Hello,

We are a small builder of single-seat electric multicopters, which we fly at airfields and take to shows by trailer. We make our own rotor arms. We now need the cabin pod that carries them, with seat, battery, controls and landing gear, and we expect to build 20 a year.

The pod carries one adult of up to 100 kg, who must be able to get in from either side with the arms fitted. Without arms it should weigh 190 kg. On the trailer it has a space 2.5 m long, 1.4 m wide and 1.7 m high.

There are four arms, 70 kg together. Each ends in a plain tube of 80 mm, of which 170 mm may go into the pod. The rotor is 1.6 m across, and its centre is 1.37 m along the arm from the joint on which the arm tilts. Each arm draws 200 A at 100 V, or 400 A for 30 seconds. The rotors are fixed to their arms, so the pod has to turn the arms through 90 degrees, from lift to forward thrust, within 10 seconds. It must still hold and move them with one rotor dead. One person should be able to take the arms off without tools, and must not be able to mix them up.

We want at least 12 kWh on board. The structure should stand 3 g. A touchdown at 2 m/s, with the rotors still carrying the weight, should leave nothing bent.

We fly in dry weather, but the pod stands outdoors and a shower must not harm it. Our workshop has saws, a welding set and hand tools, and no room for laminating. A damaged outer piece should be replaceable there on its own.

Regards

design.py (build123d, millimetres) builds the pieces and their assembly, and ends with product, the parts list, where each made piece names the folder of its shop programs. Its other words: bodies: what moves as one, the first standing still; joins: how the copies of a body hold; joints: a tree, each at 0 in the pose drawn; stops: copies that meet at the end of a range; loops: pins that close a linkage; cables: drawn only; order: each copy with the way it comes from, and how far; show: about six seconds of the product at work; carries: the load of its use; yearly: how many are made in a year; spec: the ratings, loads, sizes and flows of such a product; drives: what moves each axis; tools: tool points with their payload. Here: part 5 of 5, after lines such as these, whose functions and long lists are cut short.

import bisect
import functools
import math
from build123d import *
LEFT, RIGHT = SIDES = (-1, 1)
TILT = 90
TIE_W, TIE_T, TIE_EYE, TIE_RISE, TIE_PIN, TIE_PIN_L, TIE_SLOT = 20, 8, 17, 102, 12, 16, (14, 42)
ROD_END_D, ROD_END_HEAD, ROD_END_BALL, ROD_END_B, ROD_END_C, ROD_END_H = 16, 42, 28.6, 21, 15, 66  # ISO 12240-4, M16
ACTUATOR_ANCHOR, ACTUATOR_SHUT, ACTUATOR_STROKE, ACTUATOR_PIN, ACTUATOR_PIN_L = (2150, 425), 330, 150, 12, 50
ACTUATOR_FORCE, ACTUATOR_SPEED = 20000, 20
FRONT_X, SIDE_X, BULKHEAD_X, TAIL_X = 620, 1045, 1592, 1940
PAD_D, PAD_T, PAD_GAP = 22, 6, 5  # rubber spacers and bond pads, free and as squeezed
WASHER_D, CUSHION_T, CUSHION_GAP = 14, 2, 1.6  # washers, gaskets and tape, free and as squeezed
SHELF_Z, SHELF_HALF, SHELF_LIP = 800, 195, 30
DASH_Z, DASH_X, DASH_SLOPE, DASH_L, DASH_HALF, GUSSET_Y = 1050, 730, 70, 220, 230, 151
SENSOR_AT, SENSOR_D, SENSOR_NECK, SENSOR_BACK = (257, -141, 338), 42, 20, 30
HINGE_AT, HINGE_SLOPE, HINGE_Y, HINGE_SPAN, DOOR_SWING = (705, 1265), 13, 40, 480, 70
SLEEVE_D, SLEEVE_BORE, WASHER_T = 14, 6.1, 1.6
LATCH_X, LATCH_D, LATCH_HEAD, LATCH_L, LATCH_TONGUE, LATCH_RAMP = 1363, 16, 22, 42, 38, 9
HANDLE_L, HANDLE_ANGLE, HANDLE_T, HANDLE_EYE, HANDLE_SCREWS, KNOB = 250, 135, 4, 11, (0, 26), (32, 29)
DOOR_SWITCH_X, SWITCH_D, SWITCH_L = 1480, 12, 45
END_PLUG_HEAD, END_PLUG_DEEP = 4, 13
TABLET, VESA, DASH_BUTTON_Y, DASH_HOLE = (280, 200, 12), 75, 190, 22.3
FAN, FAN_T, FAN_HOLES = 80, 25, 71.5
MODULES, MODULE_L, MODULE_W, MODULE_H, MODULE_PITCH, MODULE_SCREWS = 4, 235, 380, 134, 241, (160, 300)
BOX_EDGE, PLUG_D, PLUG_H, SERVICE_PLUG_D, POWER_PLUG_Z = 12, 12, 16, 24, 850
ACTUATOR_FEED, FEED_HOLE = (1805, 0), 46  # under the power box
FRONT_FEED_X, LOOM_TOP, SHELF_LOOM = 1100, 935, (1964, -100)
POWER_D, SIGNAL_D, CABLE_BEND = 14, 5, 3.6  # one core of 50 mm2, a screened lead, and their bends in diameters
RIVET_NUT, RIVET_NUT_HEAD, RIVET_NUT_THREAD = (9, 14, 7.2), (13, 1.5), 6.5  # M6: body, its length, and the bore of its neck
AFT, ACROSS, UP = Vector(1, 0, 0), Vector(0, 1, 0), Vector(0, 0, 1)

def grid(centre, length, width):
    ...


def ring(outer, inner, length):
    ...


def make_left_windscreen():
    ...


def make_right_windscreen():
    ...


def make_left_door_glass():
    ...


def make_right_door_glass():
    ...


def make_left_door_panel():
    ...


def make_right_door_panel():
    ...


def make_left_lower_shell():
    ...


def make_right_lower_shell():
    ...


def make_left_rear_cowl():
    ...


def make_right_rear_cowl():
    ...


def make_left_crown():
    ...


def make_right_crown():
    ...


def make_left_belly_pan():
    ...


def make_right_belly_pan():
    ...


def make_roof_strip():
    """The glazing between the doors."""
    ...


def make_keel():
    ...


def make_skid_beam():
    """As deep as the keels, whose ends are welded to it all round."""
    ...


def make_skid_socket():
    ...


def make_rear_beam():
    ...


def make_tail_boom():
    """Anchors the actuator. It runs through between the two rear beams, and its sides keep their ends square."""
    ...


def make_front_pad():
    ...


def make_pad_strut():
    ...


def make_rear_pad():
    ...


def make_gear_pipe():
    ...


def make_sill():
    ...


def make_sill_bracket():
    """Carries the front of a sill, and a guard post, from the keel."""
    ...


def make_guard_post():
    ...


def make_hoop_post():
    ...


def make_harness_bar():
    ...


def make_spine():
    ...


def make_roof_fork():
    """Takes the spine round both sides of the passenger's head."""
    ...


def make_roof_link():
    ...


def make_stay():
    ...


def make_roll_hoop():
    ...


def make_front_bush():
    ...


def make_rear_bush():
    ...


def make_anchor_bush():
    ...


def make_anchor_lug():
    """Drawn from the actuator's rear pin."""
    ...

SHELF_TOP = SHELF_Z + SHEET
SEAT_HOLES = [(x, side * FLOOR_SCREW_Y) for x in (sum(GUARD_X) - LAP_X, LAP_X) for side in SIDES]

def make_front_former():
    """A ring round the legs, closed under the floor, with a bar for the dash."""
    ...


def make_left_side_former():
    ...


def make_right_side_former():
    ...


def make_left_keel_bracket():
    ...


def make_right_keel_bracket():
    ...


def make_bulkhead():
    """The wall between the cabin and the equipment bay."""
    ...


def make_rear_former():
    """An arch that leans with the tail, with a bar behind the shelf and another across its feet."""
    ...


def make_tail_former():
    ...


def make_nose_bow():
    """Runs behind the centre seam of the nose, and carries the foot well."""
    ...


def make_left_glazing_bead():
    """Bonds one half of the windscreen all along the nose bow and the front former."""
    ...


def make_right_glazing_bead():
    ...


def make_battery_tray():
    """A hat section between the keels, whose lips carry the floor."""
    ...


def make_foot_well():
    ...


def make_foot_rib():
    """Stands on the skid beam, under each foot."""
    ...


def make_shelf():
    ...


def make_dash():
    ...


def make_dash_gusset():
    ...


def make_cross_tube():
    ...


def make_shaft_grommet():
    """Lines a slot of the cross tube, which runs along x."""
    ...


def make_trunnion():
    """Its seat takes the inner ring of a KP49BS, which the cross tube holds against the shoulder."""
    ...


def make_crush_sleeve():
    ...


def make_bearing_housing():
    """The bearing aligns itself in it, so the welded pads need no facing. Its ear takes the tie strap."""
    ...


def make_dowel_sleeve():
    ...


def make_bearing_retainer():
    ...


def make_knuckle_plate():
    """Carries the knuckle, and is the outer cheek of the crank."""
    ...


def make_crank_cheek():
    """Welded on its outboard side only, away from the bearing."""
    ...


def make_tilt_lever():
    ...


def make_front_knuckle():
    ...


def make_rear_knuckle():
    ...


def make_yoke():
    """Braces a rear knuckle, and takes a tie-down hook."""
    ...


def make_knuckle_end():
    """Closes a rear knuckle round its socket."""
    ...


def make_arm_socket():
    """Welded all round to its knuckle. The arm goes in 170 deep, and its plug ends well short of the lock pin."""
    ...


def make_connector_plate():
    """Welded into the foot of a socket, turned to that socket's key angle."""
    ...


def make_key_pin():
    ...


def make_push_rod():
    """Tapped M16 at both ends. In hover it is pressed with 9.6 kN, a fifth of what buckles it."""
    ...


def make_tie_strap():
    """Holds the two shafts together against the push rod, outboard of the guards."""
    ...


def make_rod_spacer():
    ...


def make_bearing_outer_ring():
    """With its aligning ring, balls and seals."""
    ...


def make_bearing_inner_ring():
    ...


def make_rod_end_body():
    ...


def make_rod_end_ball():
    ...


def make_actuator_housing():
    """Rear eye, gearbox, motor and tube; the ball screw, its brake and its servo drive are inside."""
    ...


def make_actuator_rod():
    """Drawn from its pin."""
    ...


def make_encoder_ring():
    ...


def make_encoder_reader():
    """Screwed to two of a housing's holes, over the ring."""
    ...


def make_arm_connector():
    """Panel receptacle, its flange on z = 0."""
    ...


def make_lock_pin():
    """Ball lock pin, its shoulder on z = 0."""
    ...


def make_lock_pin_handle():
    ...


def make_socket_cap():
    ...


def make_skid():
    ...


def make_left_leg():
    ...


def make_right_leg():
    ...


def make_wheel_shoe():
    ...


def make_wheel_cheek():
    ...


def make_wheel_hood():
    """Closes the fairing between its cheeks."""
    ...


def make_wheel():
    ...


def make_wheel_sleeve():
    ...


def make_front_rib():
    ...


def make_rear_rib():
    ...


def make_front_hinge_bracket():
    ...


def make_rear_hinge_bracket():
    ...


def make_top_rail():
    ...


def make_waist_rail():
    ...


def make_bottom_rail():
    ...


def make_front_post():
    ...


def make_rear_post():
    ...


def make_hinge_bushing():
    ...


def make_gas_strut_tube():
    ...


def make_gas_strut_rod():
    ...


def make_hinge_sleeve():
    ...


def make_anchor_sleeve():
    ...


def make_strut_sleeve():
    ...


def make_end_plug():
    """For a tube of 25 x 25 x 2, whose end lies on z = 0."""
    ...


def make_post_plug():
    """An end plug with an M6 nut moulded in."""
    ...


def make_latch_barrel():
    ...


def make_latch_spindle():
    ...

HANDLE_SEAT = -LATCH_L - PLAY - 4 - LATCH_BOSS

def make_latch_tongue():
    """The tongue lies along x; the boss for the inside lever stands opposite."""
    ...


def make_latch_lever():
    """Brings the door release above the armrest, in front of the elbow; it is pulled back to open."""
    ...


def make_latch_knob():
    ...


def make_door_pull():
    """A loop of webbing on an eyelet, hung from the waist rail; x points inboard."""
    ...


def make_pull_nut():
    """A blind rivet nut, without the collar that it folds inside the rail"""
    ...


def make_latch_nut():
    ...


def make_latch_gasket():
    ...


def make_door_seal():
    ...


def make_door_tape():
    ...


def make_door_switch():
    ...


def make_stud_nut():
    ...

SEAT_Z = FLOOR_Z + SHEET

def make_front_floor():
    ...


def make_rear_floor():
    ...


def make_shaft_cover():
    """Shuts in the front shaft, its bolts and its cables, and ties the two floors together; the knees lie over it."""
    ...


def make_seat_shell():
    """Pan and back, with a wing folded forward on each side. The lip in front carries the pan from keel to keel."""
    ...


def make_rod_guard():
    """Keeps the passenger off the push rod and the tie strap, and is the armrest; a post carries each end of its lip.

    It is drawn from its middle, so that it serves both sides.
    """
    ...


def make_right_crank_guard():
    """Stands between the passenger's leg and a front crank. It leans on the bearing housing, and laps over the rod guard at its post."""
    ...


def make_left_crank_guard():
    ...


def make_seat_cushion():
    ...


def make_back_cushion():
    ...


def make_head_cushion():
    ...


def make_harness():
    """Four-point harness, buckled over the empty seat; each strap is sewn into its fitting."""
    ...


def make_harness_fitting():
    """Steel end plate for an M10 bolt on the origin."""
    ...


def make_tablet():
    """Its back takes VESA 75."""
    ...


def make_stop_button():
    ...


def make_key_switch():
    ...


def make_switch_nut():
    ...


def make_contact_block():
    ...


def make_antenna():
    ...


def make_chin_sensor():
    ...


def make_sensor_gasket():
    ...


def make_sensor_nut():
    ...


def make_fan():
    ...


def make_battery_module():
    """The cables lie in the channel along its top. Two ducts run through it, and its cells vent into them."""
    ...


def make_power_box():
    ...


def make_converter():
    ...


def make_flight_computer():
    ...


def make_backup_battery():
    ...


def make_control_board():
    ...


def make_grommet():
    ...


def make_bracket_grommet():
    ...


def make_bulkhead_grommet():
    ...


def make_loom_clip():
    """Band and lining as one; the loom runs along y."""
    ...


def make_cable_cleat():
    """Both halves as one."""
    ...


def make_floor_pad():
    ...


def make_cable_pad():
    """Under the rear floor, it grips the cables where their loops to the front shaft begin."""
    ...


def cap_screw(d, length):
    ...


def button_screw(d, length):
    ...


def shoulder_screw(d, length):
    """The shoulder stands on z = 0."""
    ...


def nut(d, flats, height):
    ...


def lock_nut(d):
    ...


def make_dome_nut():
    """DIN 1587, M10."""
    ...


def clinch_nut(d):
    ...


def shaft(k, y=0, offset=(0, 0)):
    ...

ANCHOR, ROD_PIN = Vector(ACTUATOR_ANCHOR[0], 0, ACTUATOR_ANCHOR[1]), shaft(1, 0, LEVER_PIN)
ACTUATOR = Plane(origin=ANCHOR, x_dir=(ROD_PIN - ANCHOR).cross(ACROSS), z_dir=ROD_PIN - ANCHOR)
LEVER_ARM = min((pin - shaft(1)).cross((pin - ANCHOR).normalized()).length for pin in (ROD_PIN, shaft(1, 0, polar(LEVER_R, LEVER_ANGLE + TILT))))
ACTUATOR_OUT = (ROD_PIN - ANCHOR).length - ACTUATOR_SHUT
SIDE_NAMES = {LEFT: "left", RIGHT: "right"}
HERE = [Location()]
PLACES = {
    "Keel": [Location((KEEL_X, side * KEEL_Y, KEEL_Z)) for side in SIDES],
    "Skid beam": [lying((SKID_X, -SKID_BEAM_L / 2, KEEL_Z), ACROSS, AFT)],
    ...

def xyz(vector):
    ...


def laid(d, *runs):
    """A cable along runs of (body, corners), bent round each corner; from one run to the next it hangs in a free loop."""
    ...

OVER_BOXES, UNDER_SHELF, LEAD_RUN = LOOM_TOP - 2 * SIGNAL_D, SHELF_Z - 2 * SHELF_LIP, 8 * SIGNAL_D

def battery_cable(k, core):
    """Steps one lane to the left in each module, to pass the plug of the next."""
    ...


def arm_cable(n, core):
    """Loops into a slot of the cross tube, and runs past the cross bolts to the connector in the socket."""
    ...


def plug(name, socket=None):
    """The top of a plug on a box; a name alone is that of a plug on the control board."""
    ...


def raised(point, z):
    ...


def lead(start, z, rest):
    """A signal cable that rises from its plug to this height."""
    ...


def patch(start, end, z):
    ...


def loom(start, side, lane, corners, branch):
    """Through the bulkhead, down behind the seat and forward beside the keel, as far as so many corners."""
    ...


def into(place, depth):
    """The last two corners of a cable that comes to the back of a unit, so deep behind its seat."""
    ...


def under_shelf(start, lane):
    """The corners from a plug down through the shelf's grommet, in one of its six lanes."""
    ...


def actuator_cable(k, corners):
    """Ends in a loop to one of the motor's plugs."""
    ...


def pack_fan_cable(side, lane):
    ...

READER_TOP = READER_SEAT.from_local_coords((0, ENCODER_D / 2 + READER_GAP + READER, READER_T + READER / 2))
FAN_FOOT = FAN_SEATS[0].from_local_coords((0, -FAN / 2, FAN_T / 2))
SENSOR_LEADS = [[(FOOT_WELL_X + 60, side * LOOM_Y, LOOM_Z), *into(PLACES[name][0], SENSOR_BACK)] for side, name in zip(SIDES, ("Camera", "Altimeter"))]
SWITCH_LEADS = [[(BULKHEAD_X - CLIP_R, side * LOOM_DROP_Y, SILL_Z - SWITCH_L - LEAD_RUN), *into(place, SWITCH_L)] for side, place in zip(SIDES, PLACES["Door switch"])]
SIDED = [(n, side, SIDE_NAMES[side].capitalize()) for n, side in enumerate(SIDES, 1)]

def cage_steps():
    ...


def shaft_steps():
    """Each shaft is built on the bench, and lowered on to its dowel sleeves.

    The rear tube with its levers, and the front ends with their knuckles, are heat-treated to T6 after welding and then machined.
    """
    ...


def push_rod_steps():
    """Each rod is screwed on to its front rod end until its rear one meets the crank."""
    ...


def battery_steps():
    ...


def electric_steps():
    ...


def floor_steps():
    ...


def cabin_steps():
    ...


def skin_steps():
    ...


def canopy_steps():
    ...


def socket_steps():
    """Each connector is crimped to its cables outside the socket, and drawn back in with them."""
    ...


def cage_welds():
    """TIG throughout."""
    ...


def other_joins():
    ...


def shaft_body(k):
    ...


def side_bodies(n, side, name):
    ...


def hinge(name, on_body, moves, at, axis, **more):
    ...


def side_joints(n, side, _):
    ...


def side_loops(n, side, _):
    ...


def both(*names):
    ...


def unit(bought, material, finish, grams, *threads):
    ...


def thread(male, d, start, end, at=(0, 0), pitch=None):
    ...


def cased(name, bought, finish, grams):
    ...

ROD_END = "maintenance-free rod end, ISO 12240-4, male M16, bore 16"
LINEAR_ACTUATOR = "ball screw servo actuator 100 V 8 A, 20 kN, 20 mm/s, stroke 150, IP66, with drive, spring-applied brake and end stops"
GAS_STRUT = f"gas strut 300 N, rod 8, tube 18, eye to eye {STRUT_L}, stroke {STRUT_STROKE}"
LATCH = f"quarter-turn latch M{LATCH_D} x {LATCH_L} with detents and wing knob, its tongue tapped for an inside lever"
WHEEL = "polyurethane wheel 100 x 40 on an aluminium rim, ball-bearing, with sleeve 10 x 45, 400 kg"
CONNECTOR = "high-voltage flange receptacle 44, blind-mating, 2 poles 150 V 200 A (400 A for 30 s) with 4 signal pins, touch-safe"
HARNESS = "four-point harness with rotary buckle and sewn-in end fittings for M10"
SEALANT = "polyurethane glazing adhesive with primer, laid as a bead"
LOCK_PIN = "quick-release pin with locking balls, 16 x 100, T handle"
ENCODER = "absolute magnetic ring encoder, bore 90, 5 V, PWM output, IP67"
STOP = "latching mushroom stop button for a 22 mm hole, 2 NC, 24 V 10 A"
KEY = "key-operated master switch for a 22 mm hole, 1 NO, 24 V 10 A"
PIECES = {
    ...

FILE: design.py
    "Rod end body": unit(ROD_END, "zinc steel", "zinc steel", 132, thread(True, ROD_END_D, -ROD_END_H, -26)),
    "Rod end ball": unit(ROD_END, "bearing steel", "chrome", 53),
    "Actuator housing": unit(LINEAR_ACTUATOR, "aluminium and steel", "aluminium", 4500),
    "Actuator rod": unit(LINEAR_ACTUATOR, "stainless steel", "chrome", 800),
    "Encoder ring": unit(ENCODER, "stainless steel", "dark grey paint", 120),
    "Encoder reader": unit(ENCODER, "aluminium", "black plastic", 25),
    "Arm connector": unit(CONNECTOR, "PA6-GF30", "#b02020 plastic", 190),
    "Lock pin": unit(LOCK_PIN, "stainless steel 304", "stainless steel", 204),
    "Lock pin handle": unit(LOCK_PIN, "PA6", "#a01c20 plastic", 24),
    "Socket cap": unit("flanged rubber plug for a bore of 80", "rubber EPDM", "#a01c20 plastic", 55),
    "Wheel": unit(WHEEL, "polyurethane", "black plastic", 600),
    "Wheel sleeve": unit(WHEEL, "steel", "zinc steel", 32),
    "Panel washer": unit("sealing washer 5 x 14 x 2", "rubber EPDM", "black rubber", 0.3),
    "Panel spacer": unit("rubber spacer 6 x 22 x 6", "rubber EPDM", "black rubber", 2.5),
    "Bond pad": unit("double-sided structural foam pad 22 x 6", "foam", "black rubber", 1.6),
    "Door tape": unit("double-sided structural foam tape 25 x 2, cut to 320", "foam", "black rubber", 11),
    "Door seal": unit("self-adhesive EPDM sponge strip 20 x 10, cut to 425", "foam", "black rubber", 15),
    "Hinge bushing": unit("flanged plain bush 8 x 10 x 9.5, flange 15, plastic", "PA6", "dark grey plastic", 0.5),
    "Gas strut tube": unit(GAS_STRUT, "mild steel S235", "black paint", 133),
    "Gas strut rod": unit(GAS_STRUT, "steel C35", "chrome", 95),
    "Latch barrel": unit(LATCH, "zinc", "black paint", 35, thread(True, LATCH_D, 0, -LATCH_L, pitch=1)),
    "Latch spindle": unit(LATCH, "zinc", "black paint", 22),
    "Latch tongue": unit(LATCH, "zinc", "black paint", 70, *[thread(False, 5, HANDLE_SEAT, HANDLE_SEAT + 10, (-x, 0)) for x in HANDLE_SCREWS]),
    "Latch knob": unit("ball knob 32 mm, M6", "bakelite", "red plastic", 23, thread(False, 6, 0, 12)),
    "Pull nut": unit("blind rivet nut M6, flat head, sheet 0.5-3, steel", "zinc steel", "zinc steel", 4.3,
                     thread(False, 6, RIVET_NUT_THREAD - RIVET_NUT[1], -RIVET_NUT[1])),
    "Door pull": unit("webbing pull loop 25 x 175 with eyelet 6.6", "webbing fabric", "#a01c20 plastic", 20),
    **{name: unit(SEALANT, "rubber", "black rubber", 210) for name in both("glazing bead")},
    "Latch nut": unit("panel nut M16 x 1", "steel", "zinc steel", 5, thread(False, LATCH_D, 0, 4, pitch=1)),
    "Latch gasket": unit("sealing washer 16 x 22 x 2", "rubber EPDM", "black rubber", 0.4),
    "Door switch": unit("inductive proximity switch M12 x 1, 24 V, NPN, 6 mm on all metals", "brass", "nickel", 25, thread(True, SWITCH_D, 0, -SWITCH_L, pitch=1)),
    "Stud nut": unit("panel nut M12 x 1", "brass", "nickel", 4, thread(False, SWITCH_D, 0, 4, pitch=1)),
    "Seat cushion": unit("upholstered seat cushion 385 x 380 x 40", "foam", "#303034 plastic", 510),
    "Back cushion": unit("upholstered back cushion 350 x 540 x 35", "foam", "#303034 plastic", 470),
    "Head cushion": unit("upholstered head cushion 210 x 150 x 50", "foam", "#303034 plastic", 140),
    "Harness": unit(HARNESS, "webbing fabric", "#a01c20 plastic", 740),
    "Harness fitting": unit(HARNESS, "steel", "zinc steel", 50),
    "Tablet": unit("12 inch touch screen 24 V 12 W, IP65, VESA 75", "aluminium", "black plastic", 900, *[thread(False, 4, 0, 9, at) for at in grid((0, 0), VESA, VESA)]),
    "Stop button": unit(STOP, "PA6", "red plastic", 28, thread(True, 22, 0, -13, pitch=1.5)),
    "Stop nut": unit(STOP, "PA6", "grey plastic", 4, thread(False, 22, 0, 6, pitch=1.5)),
    "Stop contacts": unit(STOP, "PA6", "grey plastic", 28),
    "Key switch": unit(KEY, "zinc", "chrome", 36, thread(True, 22, 0, -13, pitch=1.5)),
    "Key nut": unit(KEY, "PA6", "grey plastic", 3, thread(False, 22, 0, 6, pitch=1.5)),
    "Key contacts": unit(KEY, "PA6", "grey plastic", 20),
    "Antenna": unit("satellite navigation and data antenna, stud M12 x 1", "ASA", "black plastic", 110, thread(True, SWITCH_D, 0, -20, pitch=1)),
    "Camera": unit("dome camera 24 V 2 W, stud M20 x 1.5", "aluminium", "black plastic", 80, thread(True, SENSOR_NECK, 0, -SENSOR_BACK, pitch=1.5)),
    "Altimeter": unit("radar altimeter 24 V 2 W, stud M20 x 1.5", "aluminium", "black plastic", 80, thread(True, SENSOR_NECK, 0, -SENSOR_BACK, pitch=1.5)),
    "Sensor gasket": unit("sealing washer 20 x 42 x 3", "rubber EPDM", "black rubber", 4),
    "Sensor nut": unit("panel nut M20 x 1.5", "PA6", "black plastic", 3, thread(False, SENSOR_NECK, 0, 5, pitch=1.5)),
    "Fan": unit("fan 80 x 80 x 25, 24 V 4.8 W, IP55, with M4 inserts", "PBT-GF30", "black plastic", 80,
                *[thread(False, 4, 0, FAN_T, at) for at in grid((0, 0), FAN_HOLES, FAN_HOLES)]),
    "Battery module": unit("lithium-ion battery module 100 V 3.6 kWh 200 A (400 A for 30 s), fire-walled IP65 case with grips, cooling and vent ducts, burst vents into these, "
                           "fuse, protection, thermistors and data bus", "aluminium", "#b8b0a0 paint", 24000,
                           *[thread(False, 6, 0, 18, at) for at in grid((0, 0), *MODULE_SCREWS)]),
    **cased("Power box", "power distribution unit 100 V 800 A (1600 A for 30 s), IP67, with two parallel main contactors 24 V, precharge, fuses, "
            "battery data bus, charge socket and isolating plug", "dark grey paint", 4200),
    **cased("Converter", "isolated DC converter 100 V to 24 V, 300 W, IP67", "aluminium", 600),
    **cased("Flight computer", "two-lane flight computer 24 V 10 W, IP65, with three inertial units, six CAN ports, protected outputs and radio link", "black paint", 320),
    **cased("Backup battery", "LiFePO4 battery 22.4 V 3.3 Ah, IP65, with protection, thermistor and charger", "blue plastic", 750),
    **cased("Control board", "control board 24 V, built to order in an IP65 case with sealed plugs", "black paint", 600),
    "Grommet": unit("push-in rubber grommet for a 30 mm hole, bore 24, 2 mm panel", "rubber", "black rubber", 4.2),
    "Bulkhead grommet": unit("push-in rubber grommet for an opening of 230 x 60, 2 mm panel", "rubber", "black rubber", 18),
    "Bracket grommet": unit("push-in rubber grommet for a 30 mm hole, bore 24, 4 mm panel", "rubber", "black rubber", 4.8),
    "Shaft grommet": unit("push-in rubber grommet for a slot of 42 x 20, 6 mm wall", "rubber", "black rubber", 4),
    "Loom clip": unit("cushioned loop clamp for a loom of 13, steel band 12, M5", "zinc steel", "black rubber", 7.5),
    "Cable cleat": unit("multi-line clamp for twelve cables of 14 and six of 5", "PA6", "black plastic", 150),
    "Floor pad": unit("self-adhesive rubber strip 30 x 5, cut to 235", "rubber EPDM", "black rubber", 40),
    "Cable pad": unit("self-adhesive EPDM sponge strip 20 x 15, cut to 210", "foam", "black rubber", 11),
    "Post plug": unit("threaded tube insert M6 for tube 25 x 25 x 1-2.5", "PA6", "black plastic", 9, thread(False, 6, END_PLUG_HEAD, -END_PLUG_DEEP)),
    "End plug": unit("tube end plug for tube 25 x 25 x 1-2.5", "polyethylene", "black plastic", 3.7),
}


def placed(piece, places):
    return [place * piece for place in places]


if __name__ == "__main__":
    assembly = Compound(children=[
        *placed(make_left_windscreen(), HERE),  # Left windscreen
        *placed(make_right_windscreen(), HERE),  # Right windscreen
        *placed(make_left_door_glass(), HERE),  # Left door glass
        *placed(make_right_door_glass(), HERE),  # Right door glass
        *placed(make_left_door_panel(), HERE),  # Left door panel
        *placed(make_right_door_panel(), HERE),  # Right door panel
        *placed(make_left_lower_shell(), HERE),  # Left lower shell
        *placed(make_right_lower_shell(), HERE),  # Right lower shell
        *placed(make_left_rear_cowl(), HERE),  # Left rear cowl
        *placed(make_right_rear_cowl(), HERE),  # Right rear cowl
        *placed(make_left_crown(), HERE),  # Left crown
        *placed(make_right_crown(), HERE),  # Right crown
        *placed(make_left_belly_pan(), HERE),  # Left belly pan
        *placed(make_right_belly_pan(), HERE),  # Right belly pan
        *placed(make_roof_strip(), HERE),  # Roof strip
        *placed(make_left_glazing_bead(), HERE),  # Left glazing bead
        *placed(make_right_glazing_bead(), HERE),  # Right glazing bead
        *placed(make_keel(), PLACES["Keel"]),  # Keel
        *placed(make_skid_beam(), PLACES["Skid beam"]),  # Skid beam
        *placed(make_skid_socket(), PLACES["Skid socket"]),  # Skid socket
        *placed(make_rear_beam(), PLACES["Rear beam"]),  # Rear beam
        *placed(make_tail_boom(), PLACES["Tail boom"]),  # Tail boom
        *placed(make_anchor_lug(), PLACES["Anchor lug"]),  # Anchor lug
        *placed(make_front_pad(), PLACES["Front pad"]),  # Front pad
        *placed(make_pad_strut(), PLACES["Pad strut"]),  # Pad strut
        *placed(make_rear_pad(), PLACES["Rear pad"]),  # Rear pad
        *placed(make_front_bush(), PLACES["Front bush"]),  # Front bush
        *placed(make_rear_bush(), PLACES["Rear bush"]),  # Rear bush
        *placed(make_anchor_bush(), PLACES["Anchor bush"]),  # Anchor bush
        *placed(make_gear_pipe(), PLACES["Gear pipe"]),  # Gear pipe
        *placed(make_sill(), PLACES["Sill"]),  # Sill
        *placed(make_sill_bracket(), PLACES["Sill bracket"]),  # Sill bracket
        *placed(make_guard_post(), PLACES["Guard post"]),  # Guard post
        *placed(make_hoop_post(), PLACES["Hoop post"]),  # Hoop post
        *placed(make_harness_bar(), PLACES["Harness bar"]),  # Harness bar
        *placed(make_roll_hoop(), PLACES["Roll hoop"]),  # Roll hoop
        *placed(make_spine(), PLACES["Spine"]),  # Spine
        *placed(make_roof_fork(), HERE),  # Roof fork
        *placed(make_roof_link(), PLACES["Roof link"]),  # Roof link
        *placed(make_stay(), PLACES["Stay"]),  # Stay
        *placed(make_front_former(), PLACES["Front former"]),  # Front former
        *placed(make_left_side_former(), PLACES["Side former"]),  # Left side former
        *placed(make_right_side_former(), PLACES["Side former"]),  # Right side former
        *placed(make_left_keel_bracket(), PLACES["Keel bracket"]),  # Left keel bracket
        *placed(make_right_keel_bracket(), PLACES["Keel bracket"]),  # Right keel bracket
        *placed(make_bulkhead(), PLACES["Bulkhead"]),  # Bulkhead
        *placed(make_rear_former(), PLACES["Rear former"]),  # Rear former
        *placed(make_tail_former(), PLACES["Tail former"]),  # Tail former
        *placed(make_nose_bow(), PLACES["Nose bow"]),  # Nose bow
        *placed(make_battery_tray(), HERE),  # Battery tray
        *placed(make_foot_well(), HERE),  # Foot well
        *placed(make_foot_rib(), PLACES["Foot rib"]),  # Foot rib
        *placed(make_shelf(), HERE),  # Shelf
        *placed(make_dash(), HERE),  # Dash
        *placed(make_dash_gusset(), PLACES["Dash gusset"]),  # Dash gusset
        *placed(make_front_hinge_bracket(), PLACES["Front hinge bracket"]),  # Front hinge bracket
        *placed(make_rear_hinge_bracket(), PLACES["Rear hinge bracket"]),  # Rear hinge bracket
        *placed(make_cross_tube(), PLACES["Cross tube"]),  # Cross tube
        *placed(make_shaft_grommet(), PLACES["Shaft grommet"]),  # Shaft grommet
        *placed(make_trunnion(), PLACES["Trunnion"]),  # Trunnion
        *placed(make_crush_sleeve(), PLACES["Crush sleeve"]),  # Crush sleeve
        *placed(make_bearing_housing(), PLACES["Bearing housing"]),  # Bearing housing
        *placed(make_bearing_outer_ring(), PLACES["Bearing ring"]),  # Bearing outer ring
        *placed(make_bearing_inner_ring(), PLACES["Bearing ring"]),  # Bearing inner ring
        *placed(make_bearing_retainer(), PLACES["Bearing retainer"]),  # Bearing retainer
        *placed(button_screw(5, 10), PLACES["Retainer screw"]),  # Retainer screw
        *placed(make_dowel_sleeve(), PLACES["Dowel sleeve"]),  # Dowel sleeve
        *placed(cap_screw(10, 60), PLACES["Housing bolt"]),  # Housing bolt
        *placed(cap_screw(10, 100), PLACES["Shaft bolt"]),  # Shaft bolt
        *placed(make_dome_nut(), PLACES["Shaft nut"]),  # Shaft nut
        *placed(make_knuckle_plate(), PLACES["Knuckle plate"]),  # Knuckle plate
        *placed(make_crank_cheek(), PLACES["Crank cheek"]),  # Crank cheek
        *placed(make_front_knuckle(), PLACES["Front knuckle"]),  # Front knuckle
        *placed(make_rear_knuckle(), PLACES["Rear knuckle"]),  # Rear knuckle
        *placed(make_knuckle_end(), PLACES["Knuckle end"]),  # Knuckle end
        *placed(make_yoke(), PLACES["Yoke"]),  # Yoke
        *placed(make_tilt_lever(), PLACES["Tilt lever"]),  # Tilt lever
        *placed(make_arm_socket(), PLACES["Arm socket"]),  # Arm socket
        *placed(make_connector_plate(), PLACES["Connector plate"]),  # Connector plate
        *placed(make_key_pin(), PLACES["Key pin"]),  # Key pin
        *placed(make_arm_connector(), PLACES["Arm connector"]),  # Arm connector
        *placed(cap_screw(4, 12), PLACES["Connector screw"]),  # Connector screw
        *placed(make_lock_pin(), PLACES["Lock pin"]),  # Lock pin
        *placed(make_lock_pin_handle(), PLACES["Lock pin"]),  # Lock pin handle
        *placed(make_socket_cap(), PLACES["Socket cap"]),  # Socket cap
        *placed(make_push_rod(), PLACES["Push rod"]),  # Push rod
        *placed(make_rod_end_body(), PLACES["Rod end"]),  # Rod end body
        *placed(make_rod_end_ball(), PLACES["Rod end"]),  # Rod end ball
        *placed(nut(16, 24, 8), PLACES["Jam nut"]),  # Jam nut
        *placed(make_rod_spacer(), PLACES["Rod spacer"]),  # Rod spacer
        *placed(shoulder_screw(16, 50), PLACES["Crank pin"]),  # Crank pin
        *placed(ring(24, 13, 2.5), PLACES["Crank washer"]),  # Crank washer
        *placed(lock_nut(12), PLACES["Crank nut"]),  # Crank nut
        *placed(make_tie_strap(), PLACES["Tie strap"]),  # Tie strap
        *placed(shoulder_screw(TIE_PIN, TIE_PIN_L), PLACES["Tie pin"]),  # Tie pin
        *placed(make_actuator_housing(), PLACES["Actuator housing"]),  # Actuator housing
        *placed(make_actuator_rod(), PLACES["Actuator rod"]),  # Actuator rod
        *placed(shoulder_screw(ACTUATOR_PIN, ACTUATOR_PIN_L), PLACES["Actuator pin"]),  # Actuator pin
        *placed(lock_nut(10), PLACES["Actuator nut"]),  # Actuator nut
        *placed(make_encoder_ring(), PLACES["Encoder ring"]),  # Encoder ring
        *placed(make_encoder_reader(), PLACES["Encoder reader"]),  # Encoder reader
        *placed(button_screw(5, 10), PLACES["Reader screw"]),  # Reader screw
        *placed(make_skid(), HERE),  # Skid
        *placed(make_left_leg(), PLACES["Leg"]),  # Left leg
        *placed(make_right_leg(), PLACES["Leg"]),  # Right leg
        *placed(cap_screw(8, 60), PLACES["Skid bolt"]),  # Skid bolt
        *placed(cap_screw(8, 65), PLACES["Gear bolt"]),  # Gear bolt
        *placed(lock_nut(8), PLACES["Gear nut"]),  # Gear nut
        *placed(make_wheel_shoe(), PLACES["Wheel shoe"]),  # Wheel shoe
        *placed(button_screw(8, 65), PLACES["Shoe bolt"]),  # Shoe bolt
        *placed(lock_nut(8), PLACES["Shoe nut"]),  # Shoe nut
        *placed(make_wheel_cheek(), PLACES["Wheel cheek"]),  # Wheel cheek
        *placed(make_wheel_hood(), PLACES["Wheel hood"]),  # Wheel hood
        *placed(make_wheel(), PLACES["Wheel"]),  # Wheel
        *placed(make_wheel_sleeve(), PLACES["Wheel"]),  # Wheel sleeve
        *placed(button_screw(10, 70), PLACES["Axle bolt"]),  # Axle bolt
        *placed(lock_nut(10), PLACES["Axle nut"]),  # Axle nut
        *placed(button_screw(5, 16), PLACES["Panel screw"]),  # Panel screw
        *placed(ring(WASHER_D, 5.2, CUSHION_T), PLACES["Panel washer"]),  # Panel washer
        *placed(ring(PAD_D, 6, PAD_T), PLACES["Panel spacer"]),  # Panel spacer
        *placed(clinch_nut(5), PLACES["Panel nut"]),  # Panel nut
        *placed(ring(PAD_D, 0, PAD_T), PLACES["Bond pad"]),  # Bond pad
        *placed(make_front_rib(), PLACES["Front rib"]),  # Front rib
        *placed(make_rear_rib(), PLACES["Rear rib"]),  # Rear rib
        *placed(make_top_rail(), PLACES["Top rail"]),  # Top rail
        *placed(make_waist_rail(), PLACES["Waist rail"]),  # Waist rail
        *placed(make_bottom_rail(), PLACES["Bottom rail"]),  # Bottom rail
        *placed(make_front_post(), PLACES["Front post"]),  # Front post
        *placed(make_rear_post(), PLACES["Rear post"]),  # Rear post
        *placed(make_door_tape(), PLACES["Door tape"]),  # Door tape
        *placed(make_door_seal(), PLACES["Door seal"]),  # Door seal
        *placed(make_end_plug(), PLACES["End plug"]),  # End plug
        *placed(make_hinge_bushing(), PLACES["Hinge bushing"]),  # Hinge bushing
        *placed(make_hinge_sleeve(), PLACES["Hinge sleeve"]),  # Hinge sleeve
        *placed(make_anchor_sleeve(), PLACES["Anchor sleeve"]),  # Anchor sleeve
        *placed(make_strut_sleeve(), PLACES["Strut sleeve"]),  # Strut sleeve
        *placed(cap_screw(6, 30), PLACES["Hinge screw"]),  # Hinge screw
        *placed(cap_screw(6, 45), PLACES["Anchor screw"]),  # Anchor screw
        *placed(cap_screw(6, 35), PLACES["Strut screw"]),  # Strut screw
        *placed(cap_screw(8, 20), PLACES["Door stop"]),  # Door stop
        *placed(lock_nut(8), PLACES["Door stop nut"]),  # Door stop nut
        *placed(ring(12, 6.4, WASHER_T), PLACES["Door washer"]),  # Door washer
        *placed(lock_nut(6), PLACES["Door nut"]),  # Door nut
        *placed(make_gas_strut_tube(), PLACES["Gas strut tube"]),  # Gas strut tube
        *placed(make_gas_strut_rod(), PLACES["Gas strut rod"]),  # Gas strut rod
        *placed(make_latch_barrel(), PLACES["Latch"]),  # Latch barrel
        *placed(make_latch_spindle(), PLACES["Latch"]),  # Latch spindle
        *placed(make_latch_tongue(), PLACES["Latch"]),  # Latch tongue
        *placed(make_latch_lever(), PLACES["Latch lever"]),  # Latch lever
        *placed(button_screw(5, 12), PLACES["Lever screw"]),  # Lever screw
        *placed(make_latch_knob(), PLACES["Latch knob"]),  # Latch knob
        *placed(button_screw(6, 12), PLACES["Knob screw"]),  # Knob screw
        *placed(make_pull_nut(), PLACES["Pull nut"]),  # Pull nut
        *placed(make_door_pull(), PLACES["Door pull"]),  # Door pull
        *placed(button_screw(6, 20), PLACES["Pull screw"]),  # Pull screw
        *placed(make_latch_nut(), PLACES["Latch nut"]),  # Latch nut
        *placed(make_latch_gasket(), PLACES["Latch gasket"]),  # Latch gasket
        *placed(make_door_switch(), PLACES["Door switch"]),  # Door switch
        *placed(make_stud_nut(), PLACES["Stud nut"]),  # Stud nut
        *placed(make_front_floor(), PLACES["Floor"]),  # Front floor
        *placed(make_rear_floor(), PLACES["Floor"]),  # Rear floor
        *placed(make_shaft_cover(), HERE),  # Shaft cover
        *placed(button_screw(5, 8), PLACES["Cover screw"]),  # Cover screw
        *placed(clinch_nut(5), PLACES["Cover nut"]),  # Cover nut
        *placed(make_seat_shell(), HERE),  # Seat shell
        *placed(make_rod_guard(), PLACES["Rod guard"]),  # Rod guard
        *placed(make_left_crank_guard(), HERE),  # Left crank guard
        *placed(make_right_crank_guard(), HERE),  # Right crank guard
        *placed(make_post_plug(), PLACES["Post plug"]),  # Post plug
        *placed(button_screw(6, 16), PLACES["Post screw"]),  # Post screw
        *placed(button_screw(5, 10), PLACES["Guard screw"]),  # Guard screw
        *placed(make_floor_pad(), PLACES["Floor pad"]),  # Floor pad
        *placed(make_cable_pad(), PLACES["Cable pad"]),  # Cable pad
        *placed(clinch_nut(6), PLACES["Floor nut"]),  # Floor nut
        *placed(button_screw(6, 16), PLACES["Floor screw"]),  # Floor screw
        *placed(make_seat_cushion(), PLACES["Seat cushion"]),  # Seat cushion
        *placed(make_back_cushion(), PLACES["Back cushion"]),  # Back cushion
        *placed(make_head_cushion(), PLACES["Head cushion"]),  # Head cushion
        *placed(make_harness(), HERE),  # Harness
        *placed(make_harness_fitting(), PLACES["Harness fitting"]),  # Harness fitting
        *placed(button_screw(10, 35), PLACES["Seat bolt"]),  # Seat bolt
        *placed(make_tablet(), PLACES["Tablet"]),  # Tablet
        *placed(button_screw(4, 8), PLACES["Tablet screw"]),  # Tablet screw
        *placed(make_stop_button(), PLACES["Stop button"]),  # Stop button
        *placed(make_switch_nut(), PLACES["Stop nut"]),  # Stop nut
        *placed(make_contact_block(), PLACES["Stop contacts"]),  # Stop contacts
        *placed(make_key_switch(), PLACES["Key switch"]),  # Key switch
        *placed(make_switch_nut(), PLACES["Key nut"]),  # Key nut
        *placed(make_contact_block(), PLACES["Key contacts"]),  # Key contacts
        *placed(make_antenna(), PLACES["Antenna"]),  # Antenna
        *placed(make_chin_sensor(), PLACES["Camera"]),  # Camera
        *placed(make_chin_sensor(), PLACES["Altimeter"]),  # Altimeter
        *placed(make_sensor_gasket(), PLACES["Sensor gasket"]),  # Sensor gasket
        *placed(make_sensor_nut(), PLACES["Sensor nut"]),  # Sensor nut
        *placed(make_fan(), PLACES["Fan"]),  # Fan
        *placed(button_screw(4, 8), PLACES["Fan screw"]),  # Fan screw
        *placed(make_battery_module(), PLACES["Battery module"]),  # Battery module
        *placed(button_screw(6, 16), PLACES["Battery screw"]),  # Battery screw
        *placed(make_power_box(), PLACES["Power box"]),  # Power box
        *placed(make_converter(), PLACES["Converter"]),  # Converter
        *placed(make_flight_computer(), PLACES["Flight computer"]),  # Flight computer
        *placed(make_backup_battery(), PLACES["Backup battery"]),  # Backup battery
        *placed(button_screw(5, 10), PLACES["Box screw"]),  # Box screw
        *placed(make_control_board(), PLACES["Control board"]),  # Control board
        *placed(make_grommet(), PLACES["Grommet"]),  # Grommet
        *placed(make_bracket_grommet(), PLACES["Bracket grommet"]),  # Bracket grommet
        *placed(make_bulkhead_grommet(), PLACES["Bulkhead grommet"]),  # Bulkhead grommet
        *placed(make_loom_clip(), PLACES["Loom clip"]),  # Loom clip
        *placed(button_screw(5, 8), PLACES["Clip screw"]),  # Clip screw
        *placed(make_cable_cleat(), PLACES["Cable cleat"]),  # Cable cleat
        *placed(cap_screw(5, 35), PLACES["Cleat screw"]),  # Cleat screw
        *placed(clinch_nut(5), PLACES["Clip nut"]),  # Clip nut
    ])

product = {
    "name": "Single-seat eVTOL cabin pod",
    "yearly": 20,
    "pieces": PIECES,
    "bodies": {"frame": ["Keel-1"], "front shaft": shaft_body(0), "rear shaft": shaft_body(1), "actuator": ["Actuator housing-1"],
               "actuator rod": ["Actuator rod-1"], **side_bodies(*SIDED[0]), **side_bodies(*SIDED[1])},
    "joins": cage_welds() + other_joins(),
    "joints": [hinge("tilt", "frame", "rear shaft", shaft(1), -ACROSS, range=[0, TILT]),
               hinge("front tilt", "frame", "front shaft", shaft(0), -ACROSS),
               hinge("actuator swing", "frame", "actuator", ANCHOR, ACROSS),
               {"name": "actuator stroke", "type": "slide", "on": "actuator", "moves": "actuator rod", "at": xyz(ANCHOR), "axis": xyz(ACTUATOR.z_dir),
                "range": [round(-ACTUATOR_OUT, 1), round(ACTUATOR_STROKE - ACTUATOR_OUT, 1)]},
               *side_joints(*SIDED[0]), *side_joints(*SIDED[1])],
    "loops": [{"between": ["actuator rod", "rear shaft"], "at": xyz(ROD_PIN), "axis": xyz(ACROSS)}, *side_loops(*SIDED[0]), *side_loops(*SIDED[1])],
    "stops": [{"joint": f"{SIDE_NAMES[side]} door", "at": at, "between": between} for n, side, _ in SIDED
              for at, between in ((0, [f"Bottom rail-{n}", f"Door seal-{n}"]), (DOOR_SWING, [f"Front rib-{n}", f"Door stop-{n}"]),
                                  (DOOR_SWING, [f"Rear rib-{n}", f"Door stop-{n + 2}"]))],
    "drives": [{"joint": "tilt", "by": ["Actuator housing-1", "Actuator rod-1"], "rated": int(ACTUATOR_FORCE * LEVER_ARM / 1000),
                "peak": int(ACTUATOR_FORCE * LEVER_ARM / 1000), "speed": round(TILT * ACTUATOR_SPEED / ACTUATOR_STROKE), "brake": True}],
    "tools": [{"on": "Seat shell-1", "at": [SEAT_HOLES[0][0], 0, SEAT_Z], "payload_kg": 100}],
    "carries": [{"on": ["Seat cushion-1"], "newtons": 1000}],

    # 100 V, 800 A (1600 A for 30 s): four battery modules to the power box, and from there, fused, to each arm connector. Each of these
    # circuits is two cores of 50 mm2 for 200 A (400 A for 30 s) and a data lead: the modules' to the power box, the arms' to the flight computer.
    # 100 V, 8 A: tilt actuator, fused in the power box behind its contactors. Its own drive works its brake; the flight computer commands it.
    # 24 V, 12 A: converter, fed by the power box ahead of its contactors; it charges the backup battery by a third core.
    # Lanes A and B, 24 V, 2 A each: on the control board each joins converter and backup battery by its own diodes and 5 A fuse, and feeds
    # one lane of the flight computer. That lane holds one of the two parallel main contactors, 0.5 A, by a relay. Either lane flies the craft.
    # Key switch and stop button, behind their own 5 A fuse, wake the computer and arm the contactors. On the ground either cuts all drives.
    # In flight the lanes hold themselves in; the computer reads key and stop, tilts back to hover and lands, and then lets go.
    # 24 V, 2 A: behind the key and its own fuse, for the three fans, the door switches and a 5 V, 0.5 A switching regulator for the encoder.
    # The flight computer reads door switches and encoder through the board, and feeds the tablet, antenna, camera and altimeter.
    "cables": [*[battery_cable(k, core) for k in range(MODULES) for core in range(3)], *[arm_cable(n, core) for n in range(4) for core in range(3)],
               patch(plug("Power box", "converter"), plug("Converter", "in"), LOOM_TOP + 20), patch(plug("Converter", "out"), plug("supply"), LOOM_TOP - 25),
               patch(plug("Backup battery", "out"), plug("backup"), LOOM_TOP - 15), patch(plug("Power box", "bus"), plug("Flight computer", "bus"), LOOM_TOP + 20),
               *[patch(plug("Power box", name), plug(name), LOOM_TOP + 20) for name in ("contactor A", "contactor B")],
               *[patch(plug("Flight computer", name), plug(name), LOOM_TOP - 45) for name in ("lane A", "lane B")],
               lead(plug("cabin fan"), LOOM_TOP - 18, [raised(FAN_FOOT + AFT * 70, LOOM_TOP - 18), raised(FAN_FOOT, LOOM_TOP - 18), FAN_FOOT]),
               pack_fan_cable(LEFT, 4), pack_fan_cable(RIGHT, 1),
               actuator_cable(1, [raised(ACTUATOR_FEED, z) for z in (SHELF_TOP - PLUG_H, UNDER_SHELF)]),
               actuator_cable(0, under_shelf(plug("Flight computer", "actuator"), 0)),
               laid(SIGNAL_D, ("frame", [*under_shelf(plug("encoder"), 5), raised(READER_TOP, UNDER_SHELF), READER_TOP])),
               loom(plug("left door"), LEFT, 0, 3, SWITCH_LEADS[0]), loom(plug("right door"), RIGHT, 0, 3, SWITCH_LEADS[1]),
               loom(plug("stop"), LEFT, 1, 7, into(PLACES["Stop button"][0], 47)), loom(plug("key"), RIGHT, 1, 7, into(PLACES["Key switch"][0], 47)),
               loom(plug("Flight computer", "camera"), LEFT, 2, 5, SENSOR_LEADS[0]), loom(plug("Flight computer", "altimeter"), RIGHT, 2, 5, SENSOR_LEADS[1]),
               loom(plug("Flight computer", "tablet"), RIGHT, 3, 7, [(FRONT_X + 40, GUSSET_Y - 40, SHELF_Z + 50), *into(PLACES["Tablet"][0], PLUG_H)]),
               loom(plug("Flight computer", "antenna"), LEFT, 3, 7, [(FRONT_X + 40, -GUSSET_Y + 40, SHELF_Z + 50), *into(PLACES["Antenna"][0], 20)])],
    "order": (cage_steps() + shaft_steps() + push_rod_steps() + electric_steps() + skin_steps() + battery_steps() + floor_steps() + cabin_steps()
              + canopy_steps() + socket_steps()),
    "show": [{"move": {"left latch": 90, "right latch": 90}, "seconds": 0.4},
             {"move": {"left door": DOOR_SWING, "right door": DOOR_SWING}, "seconds": 1.2},
             {"move": {"left door": 0, "right door": 0}, "seconds": 1.2},
             {"move": {"left latch": 0, "right latch": 0}, "seconds": 0.4},
             {"move": {"tilt": TILT}, "seconds": 1.6}, {"move": {"tilt": 0}, "seconds": 1.4}],
    "spec": {"size": [2200, None, 1470], "grams": 190000, "volts": 100},
}
